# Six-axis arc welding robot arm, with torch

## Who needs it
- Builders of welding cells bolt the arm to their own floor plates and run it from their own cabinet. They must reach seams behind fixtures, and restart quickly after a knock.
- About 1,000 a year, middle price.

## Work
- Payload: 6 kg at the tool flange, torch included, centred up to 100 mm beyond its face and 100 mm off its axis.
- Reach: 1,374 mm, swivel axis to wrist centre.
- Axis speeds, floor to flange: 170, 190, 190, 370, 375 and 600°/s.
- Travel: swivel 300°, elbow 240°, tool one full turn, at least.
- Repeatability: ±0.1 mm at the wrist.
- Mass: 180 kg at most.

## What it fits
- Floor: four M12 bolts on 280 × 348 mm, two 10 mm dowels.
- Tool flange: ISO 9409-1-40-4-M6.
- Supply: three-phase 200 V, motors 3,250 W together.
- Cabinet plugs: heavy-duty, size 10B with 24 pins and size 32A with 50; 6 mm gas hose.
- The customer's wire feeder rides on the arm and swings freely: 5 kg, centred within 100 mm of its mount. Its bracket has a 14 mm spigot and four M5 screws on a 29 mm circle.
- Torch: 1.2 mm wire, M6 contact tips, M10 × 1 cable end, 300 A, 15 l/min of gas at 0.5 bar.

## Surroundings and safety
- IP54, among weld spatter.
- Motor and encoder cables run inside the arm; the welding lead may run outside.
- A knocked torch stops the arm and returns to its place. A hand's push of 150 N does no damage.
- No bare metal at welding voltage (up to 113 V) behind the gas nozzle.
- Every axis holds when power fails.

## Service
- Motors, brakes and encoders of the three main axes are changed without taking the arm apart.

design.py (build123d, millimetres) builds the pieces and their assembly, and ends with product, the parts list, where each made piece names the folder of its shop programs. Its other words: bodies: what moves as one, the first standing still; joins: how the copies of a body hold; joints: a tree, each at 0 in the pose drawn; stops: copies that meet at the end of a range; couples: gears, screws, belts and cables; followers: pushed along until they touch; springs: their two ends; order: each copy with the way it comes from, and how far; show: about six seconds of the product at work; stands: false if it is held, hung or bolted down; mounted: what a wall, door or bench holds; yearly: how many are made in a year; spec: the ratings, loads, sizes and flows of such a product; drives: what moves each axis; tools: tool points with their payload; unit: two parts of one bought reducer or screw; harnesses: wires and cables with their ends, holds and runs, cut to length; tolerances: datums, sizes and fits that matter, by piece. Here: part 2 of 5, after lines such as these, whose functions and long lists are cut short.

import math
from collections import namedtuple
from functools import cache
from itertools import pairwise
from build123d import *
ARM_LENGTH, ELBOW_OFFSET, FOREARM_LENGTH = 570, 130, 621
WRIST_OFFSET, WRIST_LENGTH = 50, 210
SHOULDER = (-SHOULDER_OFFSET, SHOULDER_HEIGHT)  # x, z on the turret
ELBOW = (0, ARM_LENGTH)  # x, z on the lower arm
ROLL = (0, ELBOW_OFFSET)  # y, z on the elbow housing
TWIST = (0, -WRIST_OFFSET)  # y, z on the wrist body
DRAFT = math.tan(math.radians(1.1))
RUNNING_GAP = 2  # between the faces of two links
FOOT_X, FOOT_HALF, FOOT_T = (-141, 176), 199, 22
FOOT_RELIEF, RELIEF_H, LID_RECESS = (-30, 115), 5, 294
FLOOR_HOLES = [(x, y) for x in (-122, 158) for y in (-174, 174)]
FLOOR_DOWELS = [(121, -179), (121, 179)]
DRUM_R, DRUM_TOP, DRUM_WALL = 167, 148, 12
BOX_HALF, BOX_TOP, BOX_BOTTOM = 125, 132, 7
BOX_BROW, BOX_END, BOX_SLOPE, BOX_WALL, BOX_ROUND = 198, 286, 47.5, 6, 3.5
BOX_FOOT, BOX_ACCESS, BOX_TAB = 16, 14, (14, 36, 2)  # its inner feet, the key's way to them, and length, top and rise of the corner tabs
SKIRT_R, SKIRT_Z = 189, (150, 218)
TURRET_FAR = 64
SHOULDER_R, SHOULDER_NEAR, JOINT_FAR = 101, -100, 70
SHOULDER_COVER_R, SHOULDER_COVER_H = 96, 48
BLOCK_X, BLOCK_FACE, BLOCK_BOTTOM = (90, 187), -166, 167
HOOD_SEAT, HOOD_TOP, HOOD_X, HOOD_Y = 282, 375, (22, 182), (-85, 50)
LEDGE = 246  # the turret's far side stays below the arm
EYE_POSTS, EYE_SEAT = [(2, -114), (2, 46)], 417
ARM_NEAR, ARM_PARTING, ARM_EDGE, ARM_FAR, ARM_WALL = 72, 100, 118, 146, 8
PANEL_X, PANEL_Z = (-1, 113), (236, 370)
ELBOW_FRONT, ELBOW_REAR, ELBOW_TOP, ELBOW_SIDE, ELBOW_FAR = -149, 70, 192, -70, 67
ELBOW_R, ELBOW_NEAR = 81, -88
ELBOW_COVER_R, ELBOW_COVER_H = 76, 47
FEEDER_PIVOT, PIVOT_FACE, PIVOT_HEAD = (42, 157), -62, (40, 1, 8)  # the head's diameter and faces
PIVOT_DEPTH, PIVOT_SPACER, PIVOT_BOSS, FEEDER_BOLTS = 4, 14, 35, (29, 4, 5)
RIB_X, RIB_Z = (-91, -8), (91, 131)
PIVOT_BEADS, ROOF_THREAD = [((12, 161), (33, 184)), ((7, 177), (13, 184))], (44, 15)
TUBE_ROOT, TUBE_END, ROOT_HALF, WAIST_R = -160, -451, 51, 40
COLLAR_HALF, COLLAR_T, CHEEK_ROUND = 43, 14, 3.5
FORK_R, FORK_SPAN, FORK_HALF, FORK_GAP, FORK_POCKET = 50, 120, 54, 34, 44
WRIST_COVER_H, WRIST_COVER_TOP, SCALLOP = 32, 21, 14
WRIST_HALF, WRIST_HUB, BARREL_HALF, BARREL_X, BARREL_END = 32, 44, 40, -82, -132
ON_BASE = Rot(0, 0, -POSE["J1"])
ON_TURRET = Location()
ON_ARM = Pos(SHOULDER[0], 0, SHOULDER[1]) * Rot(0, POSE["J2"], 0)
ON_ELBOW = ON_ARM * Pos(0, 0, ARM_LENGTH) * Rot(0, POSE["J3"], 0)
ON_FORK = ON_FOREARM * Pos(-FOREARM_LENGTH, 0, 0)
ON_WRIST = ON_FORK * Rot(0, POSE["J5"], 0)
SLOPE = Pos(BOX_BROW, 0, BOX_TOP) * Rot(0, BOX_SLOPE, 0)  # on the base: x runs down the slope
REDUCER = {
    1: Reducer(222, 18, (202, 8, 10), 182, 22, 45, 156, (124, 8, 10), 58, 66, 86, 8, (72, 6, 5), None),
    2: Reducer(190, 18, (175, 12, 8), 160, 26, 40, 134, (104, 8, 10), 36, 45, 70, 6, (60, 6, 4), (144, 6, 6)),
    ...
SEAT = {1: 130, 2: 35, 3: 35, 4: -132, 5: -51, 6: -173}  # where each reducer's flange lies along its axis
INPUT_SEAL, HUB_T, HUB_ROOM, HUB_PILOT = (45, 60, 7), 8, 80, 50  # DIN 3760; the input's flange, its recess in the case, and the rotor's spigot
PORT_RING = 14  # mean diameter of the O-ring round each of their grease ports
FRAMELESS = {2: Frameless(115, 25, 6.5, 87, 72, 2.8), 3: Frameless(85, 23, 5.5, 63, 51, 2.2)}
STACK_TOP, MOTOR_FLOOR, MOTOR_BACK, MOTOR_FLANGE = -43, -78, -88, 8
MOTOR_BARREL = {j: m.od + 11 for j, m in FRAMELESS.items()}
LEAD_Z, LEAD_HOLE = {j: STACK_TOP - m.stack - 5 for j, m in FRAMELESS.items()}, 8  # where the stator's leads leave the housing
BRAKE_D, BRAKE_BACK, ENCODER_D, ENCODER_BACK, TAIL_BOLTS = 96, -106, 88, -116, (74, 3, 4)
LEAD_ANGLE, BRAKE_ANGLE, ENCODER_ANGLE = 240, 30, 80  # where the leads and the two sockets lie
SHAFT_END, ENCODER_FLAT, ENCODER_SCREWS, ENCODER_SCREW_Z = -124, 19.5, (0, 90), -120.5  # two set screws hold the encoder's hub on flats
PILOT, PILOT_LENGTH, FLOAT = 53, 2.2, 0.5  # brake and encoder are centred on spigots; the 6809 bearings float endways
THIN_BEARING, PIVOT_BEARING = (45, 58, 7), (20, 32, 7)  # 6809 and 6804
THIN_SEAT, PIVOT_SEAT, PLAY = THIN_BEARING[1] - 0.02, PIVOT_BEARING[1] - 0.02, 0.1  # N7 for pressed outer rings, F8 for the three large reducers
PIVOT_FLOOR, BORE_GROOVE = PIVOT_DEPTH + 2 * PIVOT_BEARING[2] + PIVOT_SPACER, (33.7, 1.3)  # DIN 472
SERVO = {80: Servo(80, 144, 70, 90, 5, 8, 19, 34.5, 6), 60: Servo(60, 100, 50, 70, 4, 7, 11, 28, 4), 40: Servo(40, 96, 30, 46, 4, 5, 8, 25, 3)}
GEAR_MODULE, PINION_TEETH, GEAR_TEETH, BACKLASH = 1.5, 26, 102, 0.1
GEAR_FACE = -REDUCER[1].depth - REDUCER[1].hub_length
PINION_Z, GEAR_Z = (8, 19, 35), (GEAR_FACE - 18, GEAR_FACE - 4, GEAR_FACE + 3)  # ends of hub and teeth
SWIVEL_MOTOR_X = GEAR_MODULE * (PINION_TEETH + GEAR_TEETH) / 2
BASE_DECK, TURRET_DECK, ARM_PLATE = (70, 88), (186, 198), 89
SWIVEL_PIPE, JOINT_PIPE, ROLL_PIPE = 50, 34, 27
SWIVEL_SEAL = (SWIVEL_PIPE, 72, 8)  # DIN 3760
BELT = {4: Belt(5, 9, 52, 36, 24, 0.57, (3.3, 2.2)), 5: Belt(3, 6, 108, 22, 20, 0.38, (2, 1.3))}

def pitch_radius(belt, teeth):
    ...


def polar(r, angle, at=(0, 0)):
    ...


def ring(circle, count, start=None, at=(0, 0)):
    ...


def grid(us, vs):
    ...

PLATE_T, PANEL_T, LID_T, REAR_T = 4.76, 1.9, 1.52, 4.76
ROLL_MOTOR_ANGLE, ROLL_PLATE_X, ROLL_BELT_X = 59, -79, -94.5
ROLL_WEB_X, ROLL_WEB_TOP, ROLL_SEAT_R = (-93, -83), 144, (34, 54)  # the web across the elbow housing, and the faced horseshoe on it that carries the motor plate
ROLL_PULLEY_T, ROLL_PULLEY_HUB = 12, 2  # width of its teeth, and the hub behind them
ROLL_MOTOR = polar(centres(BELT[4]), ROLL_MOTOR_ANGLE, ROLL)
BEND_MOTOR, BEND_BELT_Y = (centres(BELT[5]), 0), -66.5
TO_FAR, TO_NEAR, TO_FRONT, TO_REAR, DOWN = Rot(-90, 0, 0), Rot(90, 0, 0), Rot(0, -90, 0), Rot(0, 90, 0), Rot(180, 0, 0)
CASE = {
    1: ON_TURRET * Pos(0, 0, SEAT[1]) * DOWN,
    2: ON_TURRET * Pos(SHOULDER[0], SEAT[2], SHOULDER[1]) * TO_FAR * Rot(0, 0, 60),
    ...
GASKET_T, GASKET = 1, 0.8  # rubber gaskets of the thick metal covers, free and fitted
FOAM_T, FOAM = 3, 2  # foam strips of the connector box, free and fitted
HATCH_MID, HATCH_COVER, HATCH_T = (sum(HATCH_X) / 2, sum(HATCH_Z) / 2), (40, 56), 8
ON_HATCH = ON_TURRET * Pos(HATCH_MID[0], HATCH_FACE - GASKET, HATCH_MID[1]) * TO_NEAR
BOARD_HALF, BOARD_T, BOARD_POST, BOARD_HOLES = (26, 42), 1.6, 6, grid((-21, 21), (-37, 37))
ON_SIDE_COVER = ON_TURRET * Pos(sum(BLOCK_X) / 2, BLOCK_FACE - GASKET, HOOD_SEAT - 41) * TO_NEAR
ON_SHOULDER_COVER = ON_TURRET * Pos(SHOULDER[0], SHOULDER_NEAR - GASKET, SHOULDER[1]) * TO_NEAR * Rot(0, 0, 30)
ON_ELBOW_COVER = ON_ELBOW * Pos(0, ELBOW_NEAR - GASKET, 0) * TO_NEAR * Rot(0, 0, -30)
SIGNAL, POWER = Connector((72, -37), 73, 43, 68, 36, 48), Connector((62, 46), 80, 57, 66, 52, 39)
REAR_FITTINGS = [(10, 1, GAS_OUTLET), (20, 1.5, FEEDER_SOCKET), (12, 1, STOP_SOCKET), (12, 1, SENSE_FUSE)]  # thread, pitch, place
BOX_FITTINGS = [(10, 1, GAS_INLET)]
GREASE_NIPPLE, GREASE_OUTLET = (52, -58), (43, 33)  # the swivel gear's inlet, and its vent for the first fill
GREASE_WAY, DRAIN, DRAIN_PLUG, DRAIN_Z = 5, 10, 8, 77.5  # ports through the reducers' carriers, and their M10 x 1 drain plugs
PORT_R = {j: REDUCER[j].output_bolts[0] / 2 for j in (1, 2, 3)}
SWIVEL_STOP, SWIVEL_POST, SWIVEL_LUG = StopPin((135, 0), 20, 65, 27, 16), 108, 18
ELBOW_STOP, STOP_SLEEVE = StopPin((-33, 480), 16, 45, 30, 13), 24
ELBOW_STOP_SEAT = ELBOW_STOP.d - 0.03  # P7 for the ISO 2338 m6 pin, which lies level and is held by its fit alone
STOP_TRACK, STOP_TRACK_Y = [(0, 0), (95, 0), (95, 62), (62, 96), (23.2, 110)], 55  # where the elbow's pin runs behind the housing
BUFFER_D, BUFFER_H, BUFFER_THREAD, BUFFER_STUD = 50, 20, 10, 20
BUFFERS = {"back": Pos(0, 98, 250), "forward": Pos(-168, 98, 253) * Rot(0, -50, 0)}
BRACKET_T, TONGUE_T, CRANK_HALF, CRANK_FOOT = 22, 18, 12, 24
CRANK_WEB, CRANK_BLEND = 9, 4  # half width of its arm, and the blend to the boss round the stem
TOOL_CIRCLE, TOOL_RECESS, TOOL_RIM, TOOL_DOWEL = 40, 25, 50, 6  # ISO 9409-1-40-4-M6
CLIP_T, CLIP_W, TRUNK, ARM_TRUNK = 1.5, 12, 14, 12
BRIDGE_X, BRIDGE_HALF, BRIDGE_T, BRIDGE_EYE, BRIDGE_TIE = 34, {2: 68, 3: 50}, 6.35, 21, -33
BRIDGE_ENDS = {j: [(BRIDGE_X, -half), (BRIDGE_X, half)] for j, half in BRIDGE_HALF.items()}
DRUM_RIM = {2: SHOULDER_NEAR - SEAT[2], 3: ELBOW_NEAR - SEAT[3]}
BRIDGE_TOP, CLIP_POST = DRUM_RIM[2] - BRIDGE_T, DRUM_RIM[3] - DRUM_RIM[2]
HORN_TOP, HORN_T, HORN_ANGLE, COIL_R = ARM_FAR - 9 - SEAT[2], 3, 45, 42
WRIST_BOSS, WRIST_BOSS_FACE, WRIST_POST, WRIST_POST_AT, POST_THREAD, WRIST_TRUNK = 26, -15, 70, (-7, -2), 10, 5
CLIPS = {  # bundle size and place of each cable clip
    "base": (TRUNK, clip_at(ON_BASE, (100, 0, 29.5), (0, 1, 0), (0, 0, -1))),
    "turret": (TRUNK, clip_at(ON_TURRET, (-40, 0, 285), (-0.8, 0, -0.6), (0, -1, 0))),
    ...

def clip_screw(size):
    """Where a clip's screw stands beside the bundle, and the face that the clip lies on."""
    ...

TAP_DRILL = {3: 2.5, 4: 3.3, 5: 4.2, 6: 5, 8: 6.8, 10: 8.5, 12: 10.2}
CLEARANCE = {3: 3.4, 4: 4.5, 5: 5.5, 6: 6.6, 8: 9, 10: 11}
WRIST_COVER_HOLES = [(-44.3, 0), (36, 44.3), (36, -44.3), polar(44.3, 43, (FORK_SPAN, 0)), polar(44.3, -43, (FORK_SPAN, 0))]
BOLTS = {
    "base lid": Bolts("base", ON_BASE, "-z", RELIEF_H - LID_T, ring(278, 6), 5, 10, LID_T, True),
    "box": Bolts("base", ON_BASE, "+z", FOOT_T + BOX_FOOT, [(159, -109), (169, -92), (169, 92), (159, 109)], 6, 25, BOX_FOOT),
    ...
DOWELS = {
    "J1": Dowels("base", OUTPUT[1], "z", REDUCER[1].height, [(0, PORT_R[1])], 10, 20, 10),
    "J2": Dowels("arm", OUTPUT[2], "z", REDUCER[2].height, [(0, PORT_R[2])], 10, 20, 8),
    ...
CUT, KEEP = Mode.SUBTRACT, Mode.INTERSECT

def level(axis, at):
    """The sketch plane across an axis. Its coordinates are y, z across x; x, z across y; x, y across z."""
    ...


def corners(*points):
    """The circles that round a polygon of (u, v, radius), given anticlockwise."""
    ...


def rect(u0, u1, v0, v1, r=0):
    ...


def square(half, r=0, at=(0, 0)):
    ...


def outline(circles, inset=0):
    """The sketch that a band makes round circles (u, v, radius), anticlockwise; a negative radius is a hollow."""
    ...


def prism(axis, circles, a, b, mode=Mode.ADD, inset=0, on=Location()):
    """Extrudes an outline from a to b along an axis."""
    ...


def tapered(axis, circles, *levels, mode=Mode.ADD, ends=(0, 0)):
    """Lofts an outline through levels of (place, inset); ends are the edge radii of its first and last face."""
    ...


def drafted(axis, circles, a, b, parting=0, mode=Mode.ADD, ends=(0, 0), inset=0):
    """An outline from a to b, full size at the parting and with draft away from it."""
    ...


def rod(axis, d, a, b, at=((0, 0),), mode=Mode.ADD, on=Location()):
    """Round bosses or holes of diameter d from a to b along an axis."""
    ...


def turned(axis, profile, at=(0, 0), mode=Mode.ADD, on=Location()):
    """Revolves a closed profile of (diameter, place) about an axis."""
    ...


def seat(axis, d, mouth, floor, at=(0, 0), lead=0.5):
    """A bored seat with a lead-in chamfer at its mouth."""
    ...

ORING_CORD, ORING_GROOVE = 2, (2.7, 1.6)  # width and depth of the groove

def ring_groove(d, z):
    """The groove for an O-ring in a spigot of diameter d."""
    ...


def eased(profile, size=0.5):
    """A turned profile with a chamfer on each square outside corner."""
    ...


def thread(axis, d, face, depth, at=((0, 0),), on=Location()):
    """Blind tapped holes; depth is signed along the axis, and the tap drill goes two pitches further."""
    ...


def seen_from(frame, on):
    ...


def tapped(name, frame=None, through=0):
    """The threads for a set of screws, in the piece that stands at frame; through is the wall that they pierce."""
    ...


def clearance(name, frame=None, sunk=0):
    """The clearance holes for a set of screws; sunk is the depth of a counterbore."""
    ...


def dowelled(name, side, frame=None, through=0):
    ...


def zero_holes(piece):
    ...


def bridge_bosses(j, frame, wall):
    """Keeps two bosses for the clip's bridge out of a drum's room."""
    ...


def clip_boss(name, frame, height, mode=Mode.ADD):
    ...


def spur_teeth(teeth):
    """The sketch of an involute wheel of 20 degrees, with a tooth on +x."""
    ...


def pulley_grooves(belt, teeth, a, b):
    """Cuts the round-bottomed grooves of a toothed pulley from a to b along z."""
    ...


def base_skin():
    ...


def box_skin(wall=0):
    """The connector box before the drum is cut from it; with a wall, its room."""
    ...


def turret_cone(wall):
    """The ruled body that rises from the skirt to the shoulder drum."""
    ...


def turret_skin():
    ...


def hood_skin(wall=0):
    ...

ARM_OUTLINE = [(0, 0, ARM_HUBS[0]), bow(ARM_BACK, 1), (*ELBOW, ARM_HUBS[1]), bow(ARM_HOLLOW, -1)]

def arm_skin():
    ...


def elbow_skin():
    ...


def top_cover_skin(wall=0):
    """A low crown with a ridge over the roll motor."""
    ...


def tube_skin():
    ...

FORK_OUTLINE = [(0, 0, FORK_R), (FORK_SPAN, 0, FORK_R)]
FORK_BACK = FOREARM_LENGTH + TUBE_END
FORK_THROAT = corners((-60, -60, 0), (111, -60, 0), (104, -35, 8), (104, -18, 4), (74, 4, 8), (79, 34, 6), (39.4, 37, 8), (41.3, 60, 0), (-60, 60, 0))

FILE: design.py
@cache
def fork_skin():
    with BuildPart() as fork:
        drafted("y", FORK_OUTLINE, -FORK_HALF, FORK_HALF, inset=-0.8)
        drafted("y", rect(FORK_SPAN, FORK_BACK + 9, -COLLAR_HALF, COLLAR_HALF, 3), -COLLAR_HALF, COLLAR_HALF, ends=(2, 2))
        split(bisect_by=level("x", FORK_BACK), keep=Keep.BOTTOM)
        prism("y", FORK_THROAT, -FORK_GAP, FORK_GAP, CUT)
        with BuildPart(mode=Mode.PRIVATE) as edges:  # the cheeks' inner edges are rounded
            prism("y", FORK_THROAT, -FORK_GAP - CHEEK_ROUND, FORK_GAP + CHEEK_ROUND)
            for side in (-1, 1):
                tapered("y", FORK_OUTLINE, (side * FORK_GAP, -0.3), (side * FORK_HALF, -0.3), mode=CUT, ends=(CHEEK_ROUND, 0))
        add(edges.part, mode=CUT)
    return fork.part


@cache
def wrist_cover_skin(wall=0):
    with BuildPart() as cover:
        tapered("z", FORK_OUTLINE, (-wall, 1 + 3 * wall), (5 + 1.4 * wall, 1.3 + 3 * wall), (WRIST_COVER_H - wall, FORK_R - WRIST_COVER_TOP), ends=(0, 3))
        if wall:
            for x, y in WRIST_COVER_HOLES:  # the wall runs on behind each scallop
                drafted("z", [(x, y, SCALLOP / 2 + wall)], -wall - 1, WRIST_COVER_H, WRIST_COVER_H, CUT)
    return cover.part


def barrel(half, chamfer):
    """The wrist body's eight-sided section across x, with draft from y = 0."""
    z, flat, lean = -WRIST_OFFSET, half - chamfer, half * DRAFT
    side = [(0, -half, 0), (flat, lean - half, 4), (half, -flat, 4), (half, flat, 4), (flat, half - lean, 4)]
    return corners(*[(u, z + v, r) for u, v, r in side], *[(-u, z - v, r) for u, v, r in side])


WRIST_NECK = [(0, 0, WRIST_HUB), (-82, 20, -30), (-100, -22, 12), (-100, -78, 12), (-54, -66, 24)]


@cache
def wrist_skin():
    with BuildPart() as wrist:
        tapered("y", WRIST_NECK, (-WRIST_HALF, 7), (7 - WRIST_HALF, 0.5), (0, 0), (WRIST_HALF - 7, 0.5), (WRIST_HALF, 7))
        loft([level("x", BARREL_X + 8) * outline(barrel(WRIST_HALF - 1, 9)), level("x", BARREL_X) * outline(barrel(BARREL_HALF, 17)), level("x", BARREL_END + 5) * outline(barrel(BARREL_HALF, 17))], ruled=True)
        prism("x", barrel(BARREL_HALF + 4, 8), BARREL_END, BARREL_END + 10)
        for side in (-1, 1):
            tapered("y", [(-97, -WRIST_OFFSET, 18)], (side * (WRIST_HALF - 2), -0.3), (side * BARREL_HALF, 0), (side * (BARREL_HALF + 1.5), 1))
            tapered("y", [(BARREL_END + 6, -WRIST_OFFSET, 4), (BARREL_END + 14, -WRIST_OFFSET, 4)], (side * (BARREL_HALF - 1), 0), (side * (BARREL_HALF + 3), 0.5))  # lug at the flange
        tapered("y", [(-86, -69, 2.5)], (1 - BARREL_HALF, 0), (-BARREL_HALF - 1.5, 0.5))
    return wrist.part


# ================================================================ base
@cache
def base_room():
    """Under the deck, with the cable window to the connector box"""
    with BuildPart() as room:
        tapered("z", [(0, 0, DRUM_R - DRUM_WALL)], (FOOT_T, 0), (BASE_DECK[0] + 2, 1), ends=(6, 6))
        rod("z", 150, BASE_DECK[0], BASE_DECK[1], mode=CUT)
        prism("z", rect(-DRUM_R, 0, -9, 9), *BASE_DECK, CUT)  # rib round the grease drain
        tapered("z", [(0, 0, 132)], (-1, 0), (FOOT_T + 1, 0.5))
        prism("x", rect(-72, 72, FOOT_T + 2, 66, 10), 130, DRUM_R + 2)
        clip_boss("base", ON_BASE, 40, CUT)
    return room.part


@cache
def base_well():
    """The well that the swivel reducer stands in, with the post of its stop pin"""
    with BuildPart() as well:
        tapered("z", [(0, 0, DRUM_R - DRUM_WALL - 1)], (BASE_DECK[1], 2), (DRUM_TOP + 1, 0), ends=(6, 0))
        tapered("z", [(*SWIVEL_STOP.at, 21), (DRUM_R, 0, 30)], (BASE_DECK[1] - 1, -1), (SWIVEL_POST, 0), mode=CUT)
    return well.part


BASE_DRAIN = Pos(DRAFT * (DRAIN_Z - FOOT_T) - DRUM_R, 0, DRAIN_Z) * TO_FRONT
DRAIN_LENGTH = DRUM_R - PORT_R[1] + 2


def make_base():
    with BuildPart() as base:
        add(base_skin())
        add([base_room(), base_well()], mode=CUT)
        rod("z", LID_RECESS, 0, RELIEF_H, mode=CUT)  # recess of the lid
        seat("z", REDUCER[1].output + PLAY, BASE_DECK[1], SEAT[1] - REDUCER[1].height)
        seat("z", SWIVEL_PIPE, *BASE_DECK)
        rod("z", 14, 0, FOOT_T, FLOOR_HOLES, CUT)  # for M12 floor bolts
        rod("z", 10, 0, FOOT_T, FLOOR_DOWELS, CUT)  # H7, for floor dowels
        clearance("J1 output", ON_BASE)
        dowelled("J1", 1, ON_BASE, BOLTS["J1 output"].grip + 1)
        for name in ("base lid", "box", "J1 pipe", "base earth", "base clip"):
            tapped(name, ON_BASE)
        rod("z", SWIVEL_STOP.d, SWIVEL_POST, SWIVEL_POST - SWIVEL_STOP.sunk, [SWIVEL_STOP.at], CUT)
        rod("z", GREASE_WAY, BASE_DECK[1], DRAIN_Z, [(-PORT_R[1], 0)], CUT)  # old grease leaves under the reducer
        rod("z", PORT_RING + ORING_CORD, BASE_DECK[1], SEAT[1] - REDUCER[1].height - ORING_GROOVE[1], [(-PORT_R[1], 0)], CUT)  # seat of the port's O-ring
        rod("z", DRAIN - 1, 1, -DRAIN_LENGTH, mode=CUT, on=BASE_DRAIN)
        rod("z", DRAIN, 1, -DRAIN_PLUG - 2, mode=CUT, on=BASE_DRAIN)
        zero_holes("Base")
    return base.part


def make_base_lid():
    with BuildPart() as lid:
        rod("z", LID_RECESS - 2, RELIEF_H - LID_T, RELIEF_H)
        clearance("base lid")
    return lid.part


def socket_window(c):
    return rect(c.at[0] - c.length / 2 + 5, c.at[0] + c.length / 2 - 5, c.at[1] - c.width / 2 + 4, c.at[1] + c.width / 2 - 4, 4.5)


FOOT_SEAL = FOOT_X[1] + FOAM


@cache
def box_room():
    """The box's inside, and the drum and foot that it wraps"""
    with BuildPart() as room:
        add(box_skin(BOX_WALL))
        for y in (-BOX_HALF, 82):
            prism("z", rect(138, FOOT_SEAL, y, y + BOX_HALF - 82, 6), 0, FOOT_T + 17, CUT)
        drafted("z", [(0, 0, DRUM_R + FOAM)], FOOT_T, BOX_TOP + 10, FOOT_T)
        prism("z", rect(70, FOOT_SEAL, -140, 140), 0, FOOT_T)
        prism("z", rect(70, 117, -140, 140), 0, BOX_TOP + 10)
    return room.part


def make_connector_box():
    with BuildPart() as box:
        add(box_skin())
        add(box_room(), mode=CUT)
        for c, name in ((SIGNAL, "signal socket"), (POWER, "power socket")):
            prism("z", socket_window(c), 1, -BOX_WALL - 0.1, CUT, on=SLOPE)
            tapped(name, ON_BASE, BOX_WALL)
        for d, _, at in BOX_FITTINGS:
            rod("z", d, 1, -BOX_WALL - 0.1, [at], CUT, SLOPE)
        clearance("box")
        rod("z", BOX_ACCESS, BOLTS["box"].at, BOX_TOP, BOLTS["box"].points, CUT)  # plugged
    return box.part


PIPE_RING_Z = BASE_DECK[0] + 7


def make_swivel_pipe():  # carries the lip seal's track
    d, low, top = SWIVEL_PIPE - 0.03, BASE_DECK[0], TURRET_DECK[1] + 4
    with BuildPart() as pipe:
        turned("z", eased([(50, low - 4), (75, low - 4), (75, low), (d, low), (d, top - 3), (d - 2, top), (46, top), (44, top - 2), (44, low)]))
        ring_groove(SWIVEL_PIPE, PIPE_RING_Z)
        clearance("J1 pipe")
    return pipe.part


# ================================================================ turret
HATCH_WINDOW, SIDE_WINDOW = rect(-29, 29, -45, 45, 8), rect(-26, 26, -26, 26, 8)
HOOD_WINDOW = rect(HOOD_X[0] + 8, HOOD_X[1] - 8, HOOD_Y[0] + 8, HOOD_Y[1] - 6, 10)
TURRET_WALL, SKIRT_LIP = 11, 310
MOTOR_RING = (74, 1.15)  # diameter and depth of the step for the O-ring under the swivel motor


@cache
def turret_room():
    w, deck = TURRET_WALL, TURRET_DECK[1]
    with BuildPart() as room:
        add(turret_cone(w))
        prism("x", corners((TURRET_FAR - w, LEDGE - w + 2, 8), (220, LEDGE - w, 0), (220, 520, 0), (TURRET_FAR - w, 520, 0)), -300, 300, CUT)
        rod("z", 2 * (SKIRT_R - w), deck, SKIRT_Z[1])
        rod("y", 2 * SHOULDER_COVER_R + 20, SHOULDER_NEAR + w, -200, [SHOULDER], CUT)
        rod("y", 2 * SHOULDER_R - 2, 8, 100, [SHOULDER], CUT)
        prism("z", rect(HOOD_X[0] - 12, 300, HOOD_Y[0] - 24, 100, 8), HOOD_SEAT - 13, 500, CUT)
        prism("y", rect(BLOCK_X[0] + 10, BLOCK_X[1] - 10, deck + 11, HOOD_SEAT - 13, 5), BLOCK_FACE + 14, TURRET_FAR - w - 1)
        prism("z", HOOD_WINDOW, deck, HOOD_SEAT + 1)
        rod("y", 180, SHOULDER_NEAR - 3, 8, [SHOULDER])
        prism("z", HATCH_WINDOW, 1, -75, on=ON_HATCH)
        prism("z", SIDE_WINDOW, 1, -20, on=ON_SIDE_COVER)
        rod("z", 16, 4, -18, BOLTS["shoulder cover"].points, CUT, ON_SHOULDER_COVER)
        bridge_bosses(2, ON_TURRET, 90)
        for on in BUFFERS.values():
            rod("z", BUFFER_D - 8, 0, -60, mode=CUT, on=on)
        rib = -clip_screw(CLIPS["turret"][0])[1]
        prism("y", corners((-105, deck - 1, 0), (-42, deck - 1, 0), (-32, 296, 8), (-64, 286, 8)), rib, rib + 13, CUT)  # rib for the cable clip
    return room.part


@cache
def turret_underside():
    """The hollow inside the skirt, and the gear room"""
    with BuildPart() as hollow:
        tapered("z", [(0, 0, SKIRT_R - TURRET_WALL)], (SEAT[1] - 10, 0), (TURRET_DECK[0], 1), ends=(0, 6))
        turned("z", [(SKIRT_LIP, SKIRT_Z[0]), (2 * SKIRT_R, SKIRT_Z[0]), (2 * SKIRT_R, SKIRT_Z[0] + 10), (SKIRT_LIP, SKIRT_Z[0] + 7)], mode=CUT)  # lip that keeps fingers and spatter out of the base
        rod("z", 228, SEAT[1], TURRET_DECK[1], mode=CUT)
        rod("z", 68, SKIRT_Z[0] - 4, TURRET_DECK[1], [(SWIVEL_MOTOR_X, 0)], CUT)
        prism("z", rect(-SKIRT_R, -100, -SWIVEL_LUG / 2, SWIVEL_LUG / 2, 2), SEAT[1] + 4, TURRET_DECK[1], CUT)  # rib from hub to skirt that meets the swivel's stop pin
        prism("z", rect(114.5, 140, -40, 40), SEAT[1], SKIRT_Z[0] - 1)
        rod("z", 172, SEAT[1] - 10, TURRET_DECK[0])
        rod("z", 50, SKIRT_Z[0] + 5, TURRET_DECK[0], [(SWIVEL_MOTOR_X, 0)])
        rod("z", 50, SEAT[1] + REDUCER[1].depth, TURRET_DECK[0], [(SWIVEL_MOTOR_X - 12, 0)])  # deeper under the pinion's screw, and open to the reducer's seat
    return hollow.part


@cache
def turret_casting():
    with BuildPart() as turret:
        add(turret_skin())
        rod("z", 290, SEAT[1], SKIRT_Z[0] + 1)
        add(turret_underside(), mode=CUT)
        add(turret_room(), mode=CUT)
    return turret.part


def make_turret():
    with BuildPart() as turret:
        add(turret_casting())
        seat("z", REDUCER[1].body + PLAY, SEAT[1], SEAT[1] + REDUCER[1].depth + 1, lead=1)
        seat("z", SWIVEL_SEAL[1], TURRET_DECK[0], TURRET_DECK[0] + SWIVEL_SEAL[2])
        rod("z", SWIVEL_PIPE + 4, *TURRET_DECK, mode=CUT)
        rod("z", SERVO[80].spigot, TURRET_DECK[1], TURRET_DECK[1] - 4, [(SWIVEL_MOTOR_X, 0)], CUT)
        rod("z", MOTOR_RING[0], TURRET_DECK[1], TURRET_DECK[1] - MOTOR_RING[1], [(SWIVEL_MOTOR_X, 0)], CUT)
        rod("z", 46, *TURRET_DECK, [(SWIVEL_MOTOR_X, 0)], CUT)
        rod("z", 6, *TURRET_DECK, [GREASE_NIPPLE], CUT)
        zero_holes("Turret")
        rod("y", REDUCER[2].od + 1, SEAT[2], JOINT_FAR, [SHOULDER], CUT)
        seat("y", REDUCER[2].body + PLAY, SEAT[2], 7, SHOULDER, 1)
        for name in ("J1 case", "J2 case", "J2 bridge", "hood", "hatch", "side cover", "shoulder cover", "turret clip"):
            tapped(name, ON_TURRET)
        for name in ("J1 motor", "grease outlet"):
            tapped(name, ON_TURRET, TURRET_DECK[1] - TURRET_DECK[0])
        thread("z", 10, EYE_SEAT, -20, EYE_POSTS)
        for on in BUFFERS.values():
            thread("z", BUFFER_THREAD, 0, -BUFFER_STUD - 3, on=on)
    return turret.part


def make_pinion():
    s, (hub, teeth, top) = SERVO[80], PINION_Z
    with BuildPart() as pinion:
        extrude(level("z", teeth) * spur_teeth(PINION_TEETH), top - teeth)
        rod("z", 32, hub, teeth)
        seat("z", s.shaft, hub, top)
        prism("z", rect(0, s.shaft / 2 + 2.8, -s.key / 2, s.key / 2), hub, top, CUT)  # DIN 6885 keyway
    return pinion.part


def make_centre_gear():
    r, (back, teeth, hub) = REDUCER[1], GEAR_Z
    with BuildPart() as gear:
        extrude(level("z", back) * spur_teeth(GEAR_TEETH), teeth - back)
        rod("z", 98, teeth, hub)
        seat("z", r.hub, hub, GEAR_FACE)
        rod("z", r.bore, back, GEAR_FACE, mode=CUT)
        clearance("J1 input", sunk=BOLTS["J1 input"].at - back)
    return gear.part


HOOD_FLANGE = rect(78, BLOCK_X[1], HOOD_Y[0] - 13, HOOD_Y[1] + 13, 8)


@cache
def hood_outside():
    with BuildPart() as hood:
        add(hood_skin())
        drafted("z", HOOD_FLANGE, HOOD_SEAT, HOOD_SEAT + 4, HOOD_SEAT)
        clearance("hood")
    return hood.part


def make_hood():
    with BuildPart() as hood:
        add(hood_outside())
        add(hood_skin(3), mode=CUT)
    return hood.part


def make_hatch_cover():
    u, v = HATCH_COVER
    with BuildPart() as cover:
        tapered("z", rect(-u, u, -v, v, 6), (0, 0), (HATCH_T - 2, 0), (HATCH_T, 2))
        clearance("hatch", sunk=3)
        thread("z", 3, 0, 5, BOARD_HOLES)  # for the battery board
    return cover.part


SIDE_HALF, SIDE_SUNK, SIDE_T = (47, 40), 24, (3, 8)  # its middle lies sunk between two rails


def make_side_cover():
    u, v = SIDE_HALF
    with BuildPart() as cover:
        prism("z", rect(-u, u, -v, v, 4), 0, SIDE_T[1])
        prism("z", rect(-SIDE_SUNK, SIDE_SUNK, -v, v), *SIDE_T, CUT)
        clearance("side cover", sunk=5)
    return cover.part


def round_cover_casting(radius, height, bolts, rim=0):
    """A shallow drum with four screw bosses; rim is stock under its face."""
    with BuildPart() as cover:
        tapered("z", [(0, 0, radius)], (-rim, -rim / 24), (height, 2), ends=(0, 1.5))
        with BuildPart(mode=Mode.PRIVATE) as room:
            tapered("z", [(0, 0, radius - 4)], (-4, -0.2), (height - 4, 2), ends=(0, 3))
            for x, y in BOLTS[bolts].points:
                tapered("z", [(x, y, 7), (1.3 * x, 1.3 * y, 12)], (-5, 0), (height, -1.5), mode=CUT)
        add(room.part, mode=CUT)
    return cover.part


def round_cover(radius, height, bolts):
    with BuildPart() as cover:
        add(round_cover_casting(radius, height, bolts))
        clearance(bolts, sunk=height)
    return cover.part


def make_shoulder_cover():
    return round_cover(SHOULDER_COVER_R, SHOULDER_COVER_H, "shoulder cover")


def make_elbow_cover():
    return round_cover(ELBOW_COVER_R, ELBOW_COVER_H, "elbow cover")


# ================================================================ hollow drives of shoulder and elbow
# Scallops between the flange's screws let a motor housing pass the drum's bosses, so that it comes out on the cover's side.
FLANGE_SCALLOP = 140
SCALLOPS = {j: ring(barrel_d + 4 + FLANGE_SCALLOP, REDUCER[j].back_bolts[1], 0) for j, barrel_d in MOTOR_BARREL.items()}
ON_LEAD = {j: Rot(0, 0, LEAD_ANGLE) * Pos(barrel_d / 2, 0, LEAD_Z[j]) * TO_REAR for j, barrel_d in MOTOR_BARREL.items()}


def housing_profile(j):
    r, m = REDUCER[j], FRAMELESS[j]
    face, under, shoulder, barrel_d = -r.depth, -r.depth - MOTOR_FLANGE, STACK_TOP - m.stack, MOTOR_BARREL[j]
    bearing, floor, inside = THIN_BEARING[1] + 0.02, MOTOR_FLOOR - THIN_BEARING[2] - FLOAT, m.od - 2 * m.rim + 1  # G7: the outer ring slides
    return eased([(m.od, face), (r.body - 2, face), (r.body - 2, under), (barrel_d, under), (barrel_d, MOTOR_BACK), (PILOT, MOTOR_BACK), (PILOT, floor),
                  (bearing, floor), (bearing, MOTOR_FLOOR), (inside, MOTOR_FLOOR), (inside, shoulder), (m.od, shoulder)])


def motor_housing(j):
    face = -REDUCER[j].depth
    with BuildPart() as housing:
        turned("z", housing_profile(j))
        rod("z", FLANGE_SCALLOP, face, face - MOTOR_FLANGE, SCALLOPS[j], CUT)
        clearance(f"J{j} housing")
        tapped(f"J{j} tail", through=MOTOR_FLOOR - MOTOR_BACK)
        rod("z", LEAD_HOLE, 1, -10, mode=CUT, on=ON_LEAD[j])
    return housing.part


def make_shoulder_motor_housing():
    return motor_housing(2)


def make_elbow_motor_housing():
    return motor_housing(3)


BRAKE_SEAT, BRAKE_FLAT, ENCODER_SEAT, ENCODER_HUB = 44, 20.5, 40, 48
ON_ENCODER_SCREWS = [Rot(0, 0, angle) * Pos(ENCODER_FLAT + 4, 0, ENCODER_SCREW_Z) * TO_REAR for angle in ENCODER_SCREWS]


def rotor_shaft(j):
    """A straight key reaches the hub screws with the magnets on: inside their ring at the shoulder, outside it at the elbow."""
    r, m = REDUCER[j], FRAMELESS[j]
    face, journal, magnets, spigot = -r.depth - r.hub_length, THIN_BEARING[0] + 0.01, m.bore - 0.04, HUB_PILOT - 0.02
    collar = [(78, STACK_TOP), (magnets, STACK_TOP)] if j == 2 else [(78, face - 6), (56, face - 6), (56, STACK_TOP), (magnets, STACK_TOP)]
    with BuildPart() as shaft:
        turned("z", eased([(r.bore, face + 3), (spigot, face + 3), (spigot, face), (78, face), *collar, (magnets, STACK_TOP - m.stack - 1), (48.5, STACK_TOP - m.stack - 1), (48.5, MOTOR_FLOOR),
                           (journal, MOTOR_FLOOR), (journal, MOTOR_BACK + 2), (BRAKE_SEAT - 0.03, MOTOR_BACK + 1), (BRAKE_SEAT - 0.03, BRAKE_BACK - 1), (ENCODER_SEAT - 0.02, BRAKE_BACK - 1),
                           (ENCODER_SEAT - 0.02, SHAFT_END), (r.bore, SHAFT_END)]))
        clearance(f"J{j} input", sunk=32 * (j == 2))
        prism("z", rect(BRAKE_FLAT, 30, -15, 15), BRAKE_BACK - 1, MOTOR_BACK, CUT)  # flat that drives the brake disc
        for angle in ENCODER_SCREWS:
            prism("z", rect(ENCODER_FLAT, 30, -15, 15), SHAFT_END, ENCODER_BACK, CUT, on=Rot(0, 0, angle))
    return shaft.part


def make_shoulder_rotor_shaft():
    return rotor_shaft(2)


def make_elbow_rotor_shaft():
    return rotor_shaft(3)


# The pipe stands still with the motor: its flat is held in the bridge's eye, and the arm turns round its other end.
PIPE_END, PIPE_D, PIPE_WALL, PIPE_FLAT, HORN_BOSS = BRIDGE_TOP - 1, (30.2, 34.6), 2.3, 14.2, (8.5, 11)
ON_PIPE_SCREW = Pos(-PIPE_FLAT - 4, 0, BRIDGE_TOP + BRIDGE_T / 2) * TO_FRONT


def joint_pipe_outside():
    (small, large), screw = PIPE_D, polar(COIL_R - clip_screw(ARM_TRUNK)[0], HORN_ANGLE)
    with BuildPart() as pipe:
        turned("z", [(0, HORN_TOP), (large, HORN_TOP), (small, PIPE_END), (small - PIPE_WALL, PIPE_END), (small - 2 * PIPE_WALL, PIPE_END + 3), (0, PIPE_END + 3)])
        drafted("z", [(0, 0, large / 2 + 3), (*polar(COIL_R - 2, HORN_ANGLE), 8)], HORN_TOP, HORN_TOP - HORN_T, HORN_TOP, ends=(0, 1.5))
        drafted("z", [(*screw, HORN_BOSS[0] / 2)], HORN_TOP, HORN_TOP - HORN_BOSS[1], HORN_TOP, ends=(0, 1))
        drafted("z", [(0, 0, 1), (*screw, 1)], HORN_TOP, HORN_TOP - HORN_BOSS[1] + 2, HORN_TOP)  # rib
        rod("z", TAP_DRILL[4], HORN_TOP, HORN_TOP - HORN_BOSS[1], [screw], CUT)
        prism("z", rect(-20, -PIPE_FLAT, -10, 10), PIPE_END, BRIDGE_TOP + BRIDGE_T, CUT)
    return pipe.part


def joint_pipe_bore():
    small, large = (d - 2 * PIPE_WALL for d in PIPE_D)
    with BuildPart() as bore:
        turned("z", [(0, HORN_TOP), (large + 4, HORN_TOP), (large, HORN_TOP - 3), (small, PIPE_END + 3), (0, PIPE_END + 3)])
    return bore.part


def make_joint_pipe():
    with BuildPart() as pipe:
        add(joint_pipe_outside())
        add(joint_pipe_bore(), mode=CUT)
        tapped("shoulder coil clip", CASE[2], HORN_BOSS[1])
    return pipe.part

# ================================================================ lower arm
PANEL_WINDOW = rect(PANEL_X[0] + 15, PANEL_X[1] - 15, PANEL_Z[0] + 15, PANEL_Z[1] - 15, 10)
ARM_MOUTH = 127


@cache
def arm_room():
    with BuildPart() as room:
        tapered("y", ARM_OUTLINE, (ARM_NEAR + ARM_WALL, ARM_WALL + 0.5), (ARM_EDGE - 2, ARM_WALL), (ARM_FAR - 2 - ARM_WALL, ARM_WALL + 13), ends=(4, 4))
        for hub, d in (((0, 0), 156), (ELBOW, 130)):
            tapered("y", [(*hub, d / 2)], (ARM_NEAR, -8), (ARM_PLATE, 0), mode=CUT)
            rod("y", ARM_MOUTH, ARM_PLATE + 6, ARM_FAR + 1, [hub])
        prism("y", PANEL_WINDOW, ARM_NEAR - 2, ARM_NEAR + ARM_WALL + 5)
        for name in ("arm low", "arm high"):
            clip_boss(name, ON_ARM, 12, CUT)
        drafted("y", [(*ELBOW_STOP.at, 17)], ARM_NEAR, ARM_NEAR + ELBOW_STOP.sunk + 7, ARM_NEAR, CUT, (0, 3))
    return room.part


def make_lower_arm():
    with BuildPart() as arm:
        add(arm_skin())
        add(arm_room(), mode=CUT)
        for j, hub in ((2, (0, 0)), (3, ELBOW)):
            seat("y", REDUCER[j].output + PLAY, ARM_NEAR, SEAT[j] + REDUCER[j].height, hub)
            seat("y", JOINT_PIPE, ARM_PLATE, ARM_NEAR, hub)
            clearance(f"J{j} output", ON_ARM)
            dowelled(f"J{j}", 1, ON_ARM, ARM_PLATE - ARM_NEAR)
            for d, side in ((6, 1), (DRAIN, -1)):  # grease inlet and outlet, under the cable cover
                port = [(side * PORT_R[j], hub[1])]
                rod("y", d, ARM_NEAR, ARM_PLATE, port, CUT)
                rod("y", PORT_RING + ORING_CORD, ARM_NEAR, SEAT[j] + REDUCER[j].height + ORING_GROOVE[1], port, CUT)
        for name in ("cable cover 1", "cable cover 2", "arm earth", "arm low clip", "arm high clip"):
            tapped(name, ON_ARM)
        tapped("arm panel", through=ARM_WALL + 1)
        rod("y", ELBOW_STOP_SEAT, ARM_NEAR, ARM_NEAR + ELBOW_STOP.sunk, [ELBOW_STOP.at], CUT)
        zero_holes("Lower arm")
    return arm.part


def make_arm_panel():
    with BuildPart() as panel:
        prism("y", rect(*PANEL_X, *PANEL_Z, 7), ARM_NEAR - 1, ARM_NEAR - 1 - PANEL_T)
        clearance("arm panel")
    return panel.part


def cable_cover_dome(wall=0):
    with BuildPart() as dome:
        tapered("z", [(0, 0, 63)], (-wall, wall - wall / 2), (17 - wall, 6 + wall / 2), ends=(0, 8 - wall))
        if not wall:
            drafted("z", [(0, 0, 74)], 0, 3)
            clearance("cable cover 1")
    return dome.part


def make_cable_cover():
    with BuildPart() as cover:
        add(cable_cover_dome())
        add(cable_cover_dome(3), mode=CUT)
    return cover.part


# ================================================================ elbow housing
TOP_WINDOW = corners((-112, -39, 8), (-23, -39, 8), (12, -6, 8), (27, -5, 4), (27, 60, 4), (-112, 60, 8))
REAR_OUTLINE, REAR_WINDOW = rect(-56, 54, 48, 122, 6), rect(-36, 38, 63, 116, 8)
PIVOT_WEB = corners((24, 165, 3), (80, 120, 3), (80, ELBOW_TOP, 3), (24, ELBOW_TOP, 3))  # joins the feeder pivot's boss to roof and rear wall


@cache
def roll_web():
    """Joins floor and both side walls behind the roll reducer, and is open upward for the belt"""
    opening, rim = ROLL_SEAT_R
    with BuildPart() as web:
        prism("x", rect(ELBOW_SIDE, ELBOW_FAR, 40, ROLL_WEB_TOP), *ROLL_WEB_X)
        turned("x", [(0, ROLL_WEB_X[1]), (2 * rim + 4, ROLL_WEB_X[1]), (2 * rim, ROLL_PLATE_X), (0, ROLL_PLATE_X)], ROLL)
        split(bisect_by=level("z", ROLL_WEB_TOP), keep=Keep.BOTTOM)
        prism("x", [(*ROLL, opening), (*ROLL_MOTOR, 27)], ROLL_WEB_X[0], ROLL_PLATE_X, CUT)
    return web.part


@cache
def elbow_room():
    roof, back = ELBOW_TOP - 11, ELBOW_REAR - 8
    with BuildPart() as room:
        prism("y", corners((-113, 86, 6), (-70, 40, 6), (back, 30, 6), (back, 132, 6), (70, 146, 6), (70, 165, 6), (52, roof, 6), (-113, roof, 6)), -44, 61)
        prism("y", corners((-113, 94, 6), (10, 94, 6), (-18, roof - 1, 6), (-113, roof - 1, 6)), ELBOW_SIDE + 8, -40)
        prism("y", rect(-20, back - 0.5, 40, 122, 6), -51, -40)
        rod("y", 2 * ELBOW_R, 8, JOINT_FAR, mode=CUT)
        prism("y", corners(*[(*at, 3) for at in STOP_TRACK]), STOP_TRACK_Y - 8, JOINT_FAR, CUT, inset=-10)
        rod("y", 46, PIVOT_FACE, PIVOT_FACE + PIVOT_BOSS, [FEEDER_PIVOT], CUT)
        prism("y", PIVOT_WEB, PIVOT_FACE, PIVOT_FACE + PIVOT_BOSS, CUT)
        rod("y", 142, ELBOW_NEAR - 1, 8)
        prism("z", TOP_WINDOW, roof - 8, ELBOW_TOP + 1)
        prism("x", REAR_WINDOW, back - 5, ELBOW_REAR + 1)
        rod("z", 15, 2, -18, BOLTS["elbow cover"].points, CUT, seen_from(ON_ELBOW, ON_ELBOW_COVER))
        bridge_bosses(3, ON_ELBOW, 71)
        add(roll_web(), mode=CUT)
        ledge = ELBOW_OFFSET + clip_screw(CLIPS["roll"][0])[1]
        prism("z", rect(-32, -16, -70, 6, 4), ledge - 13, ledge, CUT)  # ledge for the cable clip
    return room.part


def make_elbow_housing():
    with BuildPart() as elbow:
        add(elbow_skin())
        add(elbow_room(), mode=CUT)
        rod("y", REDUCER[3].od + 1, SEAT[3], JOINT_FAR, mode=CUT)
        seat("y", REDUCER[3].body + PLAY, SEAT[3], 7, lead=1)
        rod("x", REDUCER[4].od + 1, ELBOW_FRONT, SEAT[4], [ROLL], CUT)
        seat("x", REDUCER[4].body, SEAT[4], SEAT[4] + REDUCER[4].depth + 0.5, ROLL)
        seat("y", PIVOT_SEAT, PIVOT_FACE, PIVOT_FACE + PIVOT_FLOOR, FEEDER_PIVOT)
        rod("y", BORE_GROOVE[0], PIVOT_FACE + PIVOT_DEPTH - BORE_GROOVE[1], PIVOT_FACE + PIVOT_DEPTH, [FEEDER_PIVOT], CUT)
        rod("y", 29, PIVOT_FACE, PIVOT_FACE + PIVOT_BOSS + 1, [FEEDER_PIVOT], CUT)
        thread("z", 5, DRUM_RIM[3], 10, BRIDGE_ENDS[3], seen_from(ON_ELBOW, CASE[3]))
        zero_holes("Elbow housing")
        for name in ("J3 case", "J4 case", "elbow cover", "roll clip"):
            tapped(name, ON_ELBOW)
        tapped("J4 plate", through=ROLL_PLATE_X - ROLL_WEB_X[0])
        tapped("top cover")
        rod("z", TAP_DRILL[4], ELBOW_TOP, ELBOW_TOP - 14, [BOLTS["top cover"].points[2]], CUT)  # this one is drilled through the roof
        tapped("rear cover", ON_ELBOW, 8.5)
        thread("y", 6, ELBOW_SIDE - 5, 8, grid(RIB_X, RIB_Z))  # for the feeder's guard
        thread("z", 5, ELBOW_TOP, -7, [ROOF_THREAD])
    return elbow.part


@cache
def top_cover_outside():
    with BuildPart() as cover:
        add(top_cover_skin())
        for x, y in BOLTS["top cover"].points:
            drafted("z", [(x, y, 7), (0.8 * x - 8, 0.7 * y, 7)], ELBOW_TOP, ELBOW_TOP + 3, ELBOW_TOP)
        clearance("top cover")
    return cover.part


def make_top_cover():
    with BuildPart() as cover:
        add(top_cover_outside())
        add(top_cover_skin(2.5), mode=CUT)
    return cover.part


def make_rear_cover():
    with BuildPart() as cover:
        prism("x", REAR_OUTLINE, ELBOW_REAR, ELBOW_REAR + REAR_T)
        clearance("rear cover")
        for d, _, at in REAR_FITTINGS:
            rod("x", d, ELBOW_REAR, ELBOW_REAR + REAR_T, [at], CUT)
    return cover.part


def motor_plate(axis, face, shape, centre, servo, bolts, angle):
    """A plate for a servo motor, with slots along the belt to tighten it."""
    b = BOLTS[bolts]
    with BuildSketch(level(axis, face)) as plate:
        add(outline(shape))
        with Locations(centre):
            Circle(servo.spigot / 2 + 0.15, mode=CUT)
        with Locations(*ring(servo.circle, 4, at=centre)):
            Circle(servo.thread / 2, mode=CUT)
        with Locations(*b.points):
            SlotCenterToCenter(3, CLEARANCE[b.d], angle, mode=CUT)
    return plate.sketch


def make_roll_motor_plate():
    y, z = ROLL_MOTOR
    shape = corners((-37, 94, 5), (-8, 73, 5), (14, 73, 5), (y + 30, 104, 5), (y + 30, z + 30, 5), (y - 30, z + 30, 5), (-37, 146, 5))
    with BuildPart() as plate:
        extrude(motor_plate("x", ROLL_PLATE_X, shape, ROLL_MOTOR, SERVO[60], "J4 plate", ROLL_MOTOR_ANGLE), PLATE_T)
        rod("x", ROLL_PIPE + 7, ROLL_PLATE_X, ROLL_PLATE_X + PLATE_T, [ROLL], CUT)
    return plate.part


def make_bend_motor_plate():
    with BuildPart() as plate:
        extrude(motor_plate("y", -FORK_POCKET, [(92, -12, 6), (FORK_SPAN - 1, 0, 37), (92, 16, 6)], BEND_MOTOR, SERVO[40], "J5 plate", 0), PLATE_T)
    return plate.part


def make_roll_pulley():  # HTD 5M
    r, belt = REDUCER[4], BELT[4]
    face, d = -r.depth - r.hub_length, 2 * (pitch_radius(belt, belt.driven) - belt.land)
    front, back, heads = face + 2, face + 2 - ROLL_PULLEY_T, BOLTS["J4 input"].at
    with BuildPart() as pulley:
        turned("z", eased([(r.bore, face), (r.hub, face), (r.hub, front), (d, front), (d, back), (46, back), (46, heads), (r.bore, heads)], 0.3))
        pulley_grooves(belt, belt.driven, back, front)
        clearance("J4 input")
    return pulley.part


def make_feeder_pivot():  # the wire feeder's bracket is centred in its bore and screwed to its head
    d, (head, under, top), end = PIVOT_BEARING[0] - 0.01, PIVOT_HEAD, -PIVOT_FLOOR
    with BuildPart() as shaft:
        turned("z", [(14, top), (head - 2, top), (head, top - 1), (head, under), (22, under), (22, -PIVOT_DEPTH), (d, -PIVOT_DEPTH),
                     (d, end), (19, end), (19, end - 1.3), (d, end - 1.3), (d, end - 3.5), (19, end - 4), (14, end - 4)])  # DIN 471 groove
        rod("z", FEEDER_BOLTS[2], under, top, ring(*FEEDER_BOLTS[:2]), CUT)  # tapped
    return shaft.part


def make_pivot_spacer():  # between the outer rings
    return make_ring(28.5, PIVOT_BEARING[1] - 0.2, PIVOT_SPACER)


def bridge(j):
    with BuildPart() as strap:
        prism("z", [(*at, CLIP_W / 2 + 1.5) for at in BRIDGE_ENDS[j]], 0, BRIDGE_T)
        prism("z", [(0, 0, BRIDGE_EYE), (BRIDGE_X - 10, 0, 16)], 0, BRIDGE_T)
        with BuildSketch():
            Circle(PIPE_D[0] / 2 + 0.25)
            add(outline(rect(-BRIDGE_EYE, -PIPE_FLAT - 0.2, -BRIDGE_EYE, BRIDGE_EYE)), mode=CUT)
        extrude(amount=BRIDGE_T, mode=CUT)
        rod("x", 3, -PIPE_FLAT, -BRIDGE_EYE - 1, [(0, BRIDGE_T / 2)], CUT)  # tapped for the set screw
        rod("z", CLEARANCE[5], 0, BRIDGE_T, BRIDGE_ENDS[j] + grid([BRIDGE_X], (BRIDGE_TIE - 5, BRIDGE_TIE + 5)), CUT)  # for its screws, and for a cable tie
        rod("z", 4, 0, BRIDGE_T, [(BRIDGE_X, -clip_screw(ARM_TRUNK)[0])], CUT)
    return strap.part


def make_shoulder_bridge():
    return bridge(2)


def make_clip_bridge():  # the elbow's
    return bridge(3)


# ================================================================ forearm
ROOT_SPIGOT, COLLAR_SPIGOT = 74, 66


def make_roll_hub():
    face, back = SEAT[4] - TUBE_ROOT, SEAT[4] - ELBOW_FRONT + RUNNING_GAP
    with BuildPart() as hub:
        prism("z", square(ROOT_HALF - 0.5, 9), back, face)
        turned("z", eased([(66, face - 1), (ROOT_SPIGOT - 0.04, face - 1), (ROOT_SPIGOT - 0.04, face + 3), (66, face + 3)]))
        seat("z", REDUCER[4].output, back, REDUCER[4].height)
        seat("z", ROLL_PIPE, face, back)
        clearance("J4 output")
        tapped("tube root", CASE[4], face - back)
        dowelled("root", 1, CASE[4])
        zero_holes("Roll hub")
    return hub.part


BARB_D, BARB_Z = ROLL_PIPE + 0.7, REDUCER[4].height - 0.2  # the roll pipe snaps in behind the hub


def make_roll_pipe():
    face, end = SEAT[4] - TUBE_ROOT, SEAT[4] - ROLL_PLATE_X - 8
    with BuildPart() as pipe:
        turned("z", eased([(26, face + 3), (33, face + 3), (33, face), (ROLL_PIPE + 0.08, face), (ROLL_PIPE + 0.08, BARB_Z), (BARB_D, BARB_Z),
                           (BARB_D, BARB_Z - 0.6), (ROLL_PIPE - 0.6, BARB_Z - 3), (ROLL_PIPE - 0.6, end), (24, end), (22, end + 2), (22, face)]))
    return pipe.part


TIE_BAR = (-418, -9)  # x, z of the bar that the wrist leads are tied to


@cache
def tube_room():
    with BuildPart() as room:
        turned("x", [(0, TUBE_ROOT + 1), (69, TUBE_ROOT + 1), (69, -350), (76, -400), (76, TUBE_END + 26), (61, TUBE_END + COLLAR_T), (61, TUBE_END - 1), (0, TUBE_END - 1)])
        rod("y", 8, -50, 50, [TIE_BAR], CUT)
    return room.part


def make_forearm_tube():
    with BuildPart() as tube:
        add(tube_skin())
        add(tube_room(), mode=CUT)
        seat("x", ROOT_SPIGOT, TUBE_ROOT, TUBE_ROOT - 5)
        seat("x", COLLAR_SPIGOT, TUBE_END, TUBE_END + 4)
        clearance("tube root")
        clearance("tube collar")
        dowelled("root", -1)
        dowelled("collar", 1)
    return tube.part


FORK_RECESS = [(0, 0, 38.5), (FORK_SPAN, 0, 38.5)]


@cache
def fork_room():
    """The bend motor's chamber, its two windows and the way from the tube"""
    with BuildPart() as room:
        prism("y", corners((109, -38, 4), (146, -38, 10), (160, -16, 10), (160, 16, 10), (146, 38, 10), (104, 38, 8), (104, -8, 8), (109, -14, 8)), -FORK_GAP - 2, FORK_GAP + 2)
        prism("y", square(22, 4, BEND_MOTOR), -FORK_POCKET - 3, 0)
        prism("y", corners((109.5, -24, 4), (148, -24, 6), (156, 0, 20), (142, 29, 10), (124, 36, 10), (105, 36, 6), (105, -6, 6)), 0, FORK_POCKET + 3)
        rod("x", 54, 150, FORK_BACK + 4)
    return room.part


def make_wrist_fork():
    with BuildPart() as fork:
        add(fork_skin())
        turned("x", [(0, FORK_BACK - 1), (COLLAR_SPIGOT - 0.04, FORK_BACK - 1), (COLLAR_SPIGOT - 0.04, FORK_BACK + 2.5), (COLLAR_SPIGOT - 1.04, FORK_BACK + 3), (0, FORK_BACK + 3)])
        add(fork_room(), mode=CUT)
        for side in (-1, 1):
            prism("y", FORK_RECESS, side * FORK_POCKET, side * FORK_HALF, CUT)
            seat("y", REDUCER[5].body, side * FORK_POCKET, side * (FORK_GAP - 1))
        for name in ("tube collar", "wrist cover 1", "wrist cover 2", "bend clip"):
            tapped(name, ON_FORK)
        tapped("J5 plate")
        for name in ("J5 case", "wrist pivot"):
            tapped(name, ON_FORK, FORK_POCKET - FORK_GAP)
        dowelled("collar", -1, ON_FORK)
        zero_holes("Wrist fork")
    return fork.part


def make_wrist_cover():
    with BuildPart() as cover:
        add(wrist_cover_skin())
        add(wrist_cover_skin(3.5), mode=CUT)
        clearance("wrist cover 1")
        rod("z", SCALLOP, 4, WRIST_COVER_H, WRIST_COVER_HOLES, CUT)
    return cover.part


def make_wrist_pivot():
    d, gap, face = THIN_BEARING[0] - 0.02, FORK_GAP - FORK_POCKET, WRIST_HALF - FORK_POCKET  # g6: the inner ring slides
    with BuildPart() as pivot:
        turned("z", eased([(46, 4), (75, 4), (75, 0), (REDUCER[5].body - 0.03, 0), (REDUCER[5].body - 0.03, gap), (48.5, gap), (48.5, face + FLOAT), (d, face + FLOAT), (d, face - 7), (36, face - 7), (36, -4)]))
        clearance("wrist pivot")
    return pivot.part


# ================================================================ wrist
WRIST_PLATE = -22  # y of the face that the bend reducer's screws bear on


@cache
def wrist_room():
    with BuildPart() as room:
        prism("y", WRIST_NECK, WRIST_PLATE, 22, inset=5.5)
        prism("y", [(0, WRIST_HUB - 3, 7)], WRIST_PLATE - 1, -13, CUT)  # behind the zero hole
        drafted("y", [(0, 0, WRIST_BOSS / 2)], WRIST_PLATE, WRIST_BOSS_FACE, WRIST_PLATE, CUT)
        prism("x", square(24, 6, TWIST), -60, BARREL_X - 10)
        prism("x", corners(*[(*polar(37, 22.5 + 45 * k, TWIST), 6) for k in range(8)]), BARREL_X - 5, BARREL_END - 1)
    return room.part


def make_wrist_body():
    with BuildPart() as wrist:
        add(wrist_skin())
        add(wrist_room(), mode=CUT)
        seat("y", REDUCER[5].output, -WRIST_HALF, SEAT[5] + REDUCER[5].height, lead=0.3)
        seat("y", THIN_SEAT, WRIST_HALF, WRIST_HALF - THIN_BEARING[2])
        rod("y", 53, 20, WRIST_HALF, mode=CUT)
        clearance("J5 output", ON_WRIST)
        tapped("nose", through=10)
        thread("y", 4, WRIST_BOSS_FACE, -POST_THREAD, [WRIST_POST_AT])
        seat("x", 76, BARREL_END, BARREL_END + 3, TWIST)
        zero_holes("Wrist body")
    return wrist.part


def make_wrist_nose():
    r, back = REDUCER[6], SEAT[6] - BARREL_END
    with BuildPart() as nose:
        prism("z", square(BARREL_HALF + 3, 11), back, back + 10)
        turned("z", [(0, back), (76, back), (76, -14), (74, -13), (68, 8), (68, 14.5), (67, 15), (0, 15)])
        turned("z", eased([(68, back + 1), (75.96, back + 1), (75.96, back - 2.5), (68, back - 2.5)]))  # spigot
        rod("z", r.od + 1, 0, 15, mode=CUT)
        seat("z", r.body, 0, -r.depth - 1)
        seat("z", SERVO[40].spigot, back, -r.depth)
        clearance("nose", CASE[6])
        tapped("J6 case")
        tapped("J6 motor", CASE[6])
        zero_holes("Wrist nose")
    return nose.part


# The reducer's two dowels place the tool flange, one in a hole and one in a slot; its recess only leads it on
FLANGE_PIN, SLOT_PIN = DOWELS["J6"].points
FLANGE_SLOT, FLANGE_PIN_FLOOR = [(SLOT_PIN[0] + run, 0, DOWELS["J6"].d / 2) for run in (-0.5, 0.5)], DOWELS["J6"].at + 6.5


def make_tool_flange():
    r, face = REDUCER[6], WRIST_LENGTH + SEAT[6]
    with BuildPart() as flange:
        turned("z", eased([(r.output + PLAY, r.height), (r.output + PLAY, r.height - 1.3), (66, r.height - 1.3), (66, face - 3), (TOOL_RIM, face - 3), (TOOL_RIM, face), (TOOL_RECESS, face), (TOOL_RECESS, face - 9), (8, face - 9), (8, r.height)]))
        clearance("J6 output")
        tapped("bracket", CASE[6])
        rod("z", TOOL_DOWEL, face, face - 8, [(TOOL_CIRCLE / 2, 0)], CUT)
        rod("z", DOWELS["J6"].d, r.height, FLANGE_PIN_FLOOR, [FLANGE_PIN], CUT)
        prism("z", FLANGE_SLOT, r.height, FLANGE_PIN_FLOOR, CUT)
        zero_holes("Tool flange")
    return flange.part


# ================================================================ gaskets
def gasket(edge, window, bolts, lobes=0):
    b = BOLTS[bolts]
    with BuildPart() as sheet:
        with BuildSketch() as flat:
            add(outline(edge))
            add(outline(window), mode=CUT)
            if lobes:
                with Locations(*b.points):
                    Circle(lobes)
                fillet(flat.face().inner_wires()[0].vertices().filter_by(lambda v: abs(v.Y) > 1 and math.hypot(v.X, v.Y) > window[0][2] - 0.01), 2)
            with Locations(*b.points):
                Circle(b.d / 2 + 0.1, mode=CUT)
        extrude(amount=GASKET_T)
    return sheet.part


def make_hatch_gasket():
    u, v = HATCH_COVER
    return gasket(rect(-u, u, -v, v, 6), HATCH_WINDOW, "hatch")


def make_side_gasket():
    u, v = SIDE_HALF
    return gasket(rect(-u, u, -v, v, 4), SIDE_WINDOW, "side cover")


def make_shoulder_gasket():
    return gasket([(0, 0, SHOULDER_COVER_R)], [(0, 0, SHOULDER_COVER_R - 6)], "shoulder cover", 7)


def make_elbow_gasket():
    return gasket([(0, 0, ELBOW_COVER_R)], [(0, 0, ELBOW_COVER_R - 5)], "elbow cover", 7)


def make_rear_gasket():
    return gasket(REAR_OUTLINE, REAR_WINDOW, "rear cover")


def make_wrist_gasket():
    return gasket([(x, z, r - 1) for x, z, r in FORK_OUTLINE], FORK_RECESS, "wrist cover 1")


# ================================================================ torch bracket, breakaway holder and torch
BRACKET_OUTLINE = [(*TWIST, 33), (30, -15, -12), (13, 11, 5), (-13, 11, 5), (-30, -15, -12)]
TONGUE = rect(-40, 40, -19, 30)
CRANK_OUTLINE = corners((-228, -18, 1), (-228, 21, 4.2), (-211, 21, 2), (-198, 49, 8), (-210.5, 103, 2), (-228, 99, 2), (-217, 51, 8), (-229, 34, 8), (-252, 16, 3), (-252, -7, 2), (-243, -17, 4))


def make_flange_bracket():
    face = -WRIST_LENGTH
    with BuildPart() as bracket:
        prism("x", BRACKET_OUTLINE, face, face - BRACKET_T)
        prism("x", TONGUE, face - TONGUE_T, face - BRACKET_T, CUT)
        turned("x", [(0, face), (TOOL_RECESS - 0.03, face), (TOOL_RECESS - 0.03, face + 3.5), (TOOL_RECESS - 1.03, face + 4), (0, face + 4)], TWIST)  # spigot
        clearance("bracket", sunk=8)
        tapped("crank", through=TONGUE_T)
        dowelled("crank", 1)
        rod("x", TOOL_DOWEL, face, face - 8, [(0, TWIST[1] + TOOL_CIRCLE / 2)], CUT)
        zero_holes("Flange bracket")
    return bracket.part


STEM_PIN = (4, 15)  # diameter and height of the cross pin that keys the stem
STEM_PIN_SEAT = STEM_PIN[0] - 0.02  # P7 in the crank for the ISO 2338 m6 pin, which is open at both ends
CRANK_STEP = 57  # from the stem to where the arm meets the foot
CRANK_SEAM, SEAM_W, SEAM_DEPTH = [(-231, 4), (-236, 8), (-243, 19)], 2, 0.6


def crank_flanks():
    """What is taken off both sides of the arm, seen along the stem."""
    with BuildSketch() as flanks:
        for side in (-1, 1):
            add(outline(rect(-40, CRANK_STEP, *sorted((side * CRANK_WEB, side * 30)))))
        Circle(CRANK_HALF - 0.1, mode=CUT)
        fillet(flanks.vertices().filter_by(lambda v: abs(v.X) < CRANK_HALF), CRANK_BLEND)
    return flanks.sketch
